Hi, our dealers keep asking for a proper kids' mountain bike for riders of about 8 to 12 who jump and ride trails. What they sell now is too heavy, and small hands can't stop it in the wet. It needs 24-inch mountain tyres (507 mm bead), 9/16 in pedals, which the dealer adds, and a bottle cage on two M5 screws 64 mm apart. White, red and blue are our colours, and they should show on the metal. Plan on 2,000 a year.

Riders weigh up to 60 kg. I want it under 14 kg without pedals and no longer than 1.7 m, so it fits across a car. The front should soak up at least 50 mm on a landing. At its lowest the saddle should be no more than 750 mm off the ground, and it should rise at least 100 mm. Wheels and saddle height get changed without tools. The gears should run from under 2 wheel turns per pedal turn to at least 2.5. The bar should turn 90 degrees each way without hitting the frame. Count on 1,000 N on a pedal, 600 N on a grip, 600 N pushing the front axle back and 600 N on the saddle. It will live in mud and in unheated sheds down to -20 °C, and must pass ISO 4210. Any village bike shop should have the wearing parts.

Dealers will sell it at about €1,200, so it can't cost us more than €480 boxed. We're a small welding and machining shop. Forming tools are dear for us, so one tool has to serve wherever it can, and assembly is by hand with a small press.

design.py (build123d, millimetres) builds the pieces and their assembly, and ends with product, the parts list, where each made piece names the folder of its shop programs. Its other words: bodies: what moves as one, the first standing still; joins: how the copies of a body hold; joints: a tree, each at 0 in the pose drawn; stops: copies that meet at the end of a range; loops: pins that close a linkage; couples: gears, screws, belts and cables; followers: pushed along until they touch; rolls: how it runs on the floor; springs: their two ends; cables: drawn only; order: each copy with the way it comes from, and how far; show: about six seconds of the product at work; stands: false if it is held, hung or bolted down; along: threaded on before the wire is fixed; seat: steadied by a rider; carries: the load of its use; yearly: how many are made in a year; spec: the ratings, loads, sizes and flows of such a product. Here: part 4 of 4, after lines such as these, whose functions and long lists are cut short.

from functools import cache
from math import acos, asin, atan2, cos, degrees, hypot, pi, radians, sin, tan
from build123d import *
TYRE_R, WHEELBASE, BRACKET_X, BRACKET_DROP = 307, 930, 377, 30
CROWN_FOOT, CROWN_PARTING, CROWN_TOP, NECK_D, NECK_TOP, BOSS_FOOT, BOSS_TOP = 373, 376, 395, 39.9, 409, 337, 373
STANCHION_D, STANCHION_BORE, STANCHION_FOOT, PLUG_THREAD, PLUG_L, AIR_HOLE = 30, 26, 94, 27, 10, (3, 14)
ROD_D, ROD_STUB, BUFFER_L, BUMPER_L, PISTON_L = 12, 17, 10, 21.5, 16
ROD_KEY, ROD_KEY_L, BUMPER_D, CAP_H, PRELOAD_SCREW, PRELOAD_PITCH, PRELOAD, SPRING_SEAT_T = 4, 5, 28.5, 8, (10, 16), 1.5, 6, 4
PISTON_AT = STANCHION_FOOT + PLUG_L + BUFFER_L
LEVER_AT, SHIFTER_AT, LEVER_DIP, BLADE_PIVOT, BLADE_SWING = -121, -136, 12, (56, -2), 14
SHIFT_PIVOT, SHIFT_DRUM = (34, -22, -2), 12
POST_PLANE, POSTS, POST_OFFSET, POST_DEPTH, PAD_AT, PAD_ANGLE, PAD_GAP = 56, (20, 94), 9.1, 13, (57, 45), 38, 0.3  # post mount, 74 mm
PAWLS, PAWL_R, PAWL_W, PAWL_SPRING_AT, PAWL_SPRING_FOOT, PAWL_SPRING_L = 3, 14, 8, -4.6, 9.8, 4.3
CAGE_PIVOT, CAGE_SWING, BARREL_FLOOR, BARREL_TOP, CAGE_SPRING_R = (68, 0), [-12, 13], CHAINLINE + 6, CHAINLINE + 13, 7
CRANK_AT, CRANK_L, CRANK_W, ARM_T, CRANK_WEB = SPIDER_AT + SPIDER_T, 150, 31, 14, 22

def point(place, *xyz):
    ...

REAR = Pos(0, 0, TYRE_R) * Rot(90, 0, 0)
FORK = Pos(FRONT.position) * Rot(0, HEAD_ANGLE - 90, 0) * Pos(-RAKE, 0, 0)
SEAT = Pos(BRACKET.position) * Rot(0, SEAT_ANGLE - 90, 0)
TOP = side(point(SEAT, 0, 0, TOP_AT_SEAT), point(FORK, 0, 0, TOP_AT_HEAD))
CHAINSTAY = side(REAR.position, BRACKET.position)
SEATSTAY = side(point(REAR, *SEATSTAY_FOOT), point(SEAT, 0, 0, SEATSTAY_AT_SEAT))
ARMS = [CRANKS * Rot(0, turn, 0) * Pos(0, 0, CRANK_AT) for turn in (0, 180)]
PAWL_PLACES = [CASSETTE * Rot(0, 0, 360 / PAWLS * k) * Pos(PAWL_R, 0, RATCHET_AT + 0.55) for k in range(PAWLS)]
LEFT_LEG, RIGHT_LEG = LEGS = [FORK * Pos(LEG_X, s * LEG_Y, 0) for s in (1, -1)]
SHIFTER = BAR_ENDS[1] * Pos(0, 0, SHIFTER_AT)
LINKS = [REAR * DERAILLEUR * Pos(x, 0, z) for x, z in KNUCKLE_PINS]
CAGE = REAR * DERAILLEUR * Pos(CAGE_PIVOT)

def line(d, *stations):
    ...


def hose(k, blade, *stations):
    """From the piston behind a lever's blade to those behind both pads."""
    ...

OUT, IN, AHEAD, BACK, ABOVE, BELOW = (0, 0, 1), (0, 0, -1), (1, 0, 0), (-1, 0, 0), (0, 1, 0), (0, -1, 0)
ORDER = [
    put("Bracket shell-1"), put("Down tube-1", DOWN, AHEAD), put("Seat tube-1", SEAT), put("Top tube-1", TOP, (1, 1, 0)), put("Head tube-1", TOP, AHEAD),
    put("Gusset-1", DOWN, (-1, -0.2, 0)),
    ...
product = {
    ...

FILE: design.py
    "springs": [{"copy": "Fork spring-1", "from": ["suspension", point(LEFT_LEG, 0, 0, PISTON_AT + PISTON_L)],
                 "to": ["preload", point(LEFT_LEG, 0, 0, BOSS_TOP - PLUG_L - SPRING_SEAT_T)]},
                {"copy": "Derailleur spring-1", "from": ["knuckle", point(CAGE, CAGE_SPRING_R, 0, BARREL_TOP + 2)],
                 "to": ["cage", point(CAGE, -CAGE_SPRING_R, 0, BARREL_FLOOR - 2)]},
                *[{"copy": f"Pawl spring-{k}", "from": ["cassette", point(at, PAWL_SPRING_FOOT - PAWL_R, PAWL_SPRING_AT, PAWL_W / 2)],
                   "to": [f"pawl {k}", point(at, 0.1, PAWL_SPRING_AT, PAWL_W / 2)]} for k, at in enumerate(PAWL_PLACES, 1)]],
    "rolls": {"along": [1, 0, 0], "wheels": [["front wheel", "Tyre-1"], ["rear wheel", "Tyre-2"]], "driven_by": "rear wheel"},

    "cables": [  # tied to the frame's guides; the ties are not drawn
        hose(0, "front brake", ("steering", FORK, (194, 70, 420), (0, 0, -1)), ("suspension", FORK, (60, 76, 306), (-0.6, 0.2, -1)),
             ("suspension", FORK, (18, 92, 220), (-0.6, 0, -1)), ("suspension", FORK, (-22, 62, 150), (-0.3, -0.3, -1))),
        hose(1, "rear brake", ("steering", FORK, (152, -45, 537), ABOVE), ("steering", FORK, (112, 8, 532), (-1, 0.5, 0)), ("frame", FORK, (-21, 36, 502), (-1, 0, -0.6)),
             ("frame", FORK, (-80, 25, 464), (-1, -0.1, -0.7)), ("frame", TOP, (345, -13, -16), (-1, -0.3, 0.25)),
             *[("frame", TOP, (x, -19.5, -7.2), BACK) for x in (300, 112)], ("frame", TOP, (50, -10, -17), (-1, 0.1, -0.1)),
             ("frame", SEATSTAY, (290, -14, -24), (-1, 0, -0.3)),
             ("frame", SEATSTAY, (205, -12, -55), (-1, 0.5, -0.1)), ("frame", REAR, (90, 155, -60), BACK)),
        line(4, *[(on, SHIFTER * Pos(SHIFT_PIVOT), (-SHIFT_DRUM, 6, z), IN) for on, z in (("shifter", 0), ("steering", -32))],
             ("steering", FORK, (78, -40, 520), ABOVE), ("steering", FORK, (52, 15, 516), (-1, 0.8, -0.2)),
             ("frame", FORK, (-5, 34, 484), (-1, 0, -0.7)), *[("frame", TOP, (x, -8, -17), BACK) for x in (400, 112)], ("frame", SEAT, (8, 19, 190), IN),
             ("frame", SEAT, (-6, 18, 60), (-0.4, 0, -1)),
             ("frame", CHAINSTAY, (325, 14, 10), (-1, 0, 0.6)), ("frame", CHAINSTAY, (285, 13, 34), (-1, -0.2, 0.1)), ("frame", CHAINSTAY, (215, -3, 42), (-1, 0, 0.15)),
             ("frame", CHAINSTAY, (75, -5, 60), (-1, -0.1, 0.15)), ("frame", REAR, (42, -19, 64), (-1, -1, 0.4)), ("outer link", LINKS[0], (30, 8, -6), (-0.3, -1, 0.3))),
    ],
    "order": ORDER,
    "show": [{"move": {"cranks": 360}, "seconds": 2.5, "steady": True}, {"move": {"front brake": BLADE_SWING, "rear brake": BLADE_SWING, "suspension": 45}, "seconds": 0.7},
             {"move": {"front brake": 0, "rear brake": 0, "suspension": 0}, "seconds": 0.7}, {"move": {"steering": 35}, "seconds": 0.7},
             {"move": {"steering": -35}, "seconds": 1}, {"move": {"steering": 0}, "seconds": 0.6}],
    "carries": [{"on": ["Saddle pad-1"], "newtons": 600}],
    "seat": "Saddle pad-1", "stands": False,
    "spec": {
        "size": [WHEELBASE + 2 * TYRE_R, 580, None], "grams": 12500,
        "mates": [["Right crank-1", "9/16-20"], ["Left crank-1", "9/16-20"], ["Rivet nut-1", "M5"], ["Rivet nut-2", "M5"]],
        "work": [{"drive": f"{name} brake", "by": "hand", "out": f"pad {k}", "travel": PAD_GAP, "newtons": 1500} for name, k in (("front", 1), ("rear", 3))],
        "loads": [{"on": "Right crank-1", "newtons": 1000, "way": [0, 0, -1], "at": point(ARMS[0], CRANK_L, 0, CRANK_W)},
                  {"on": "Grip-2", "newtons": 600, "way": [0, 0, -1]}, {"on": "Front axle-1", "newtons": 600, "way": [-1, 0, 0]}],
    },
}
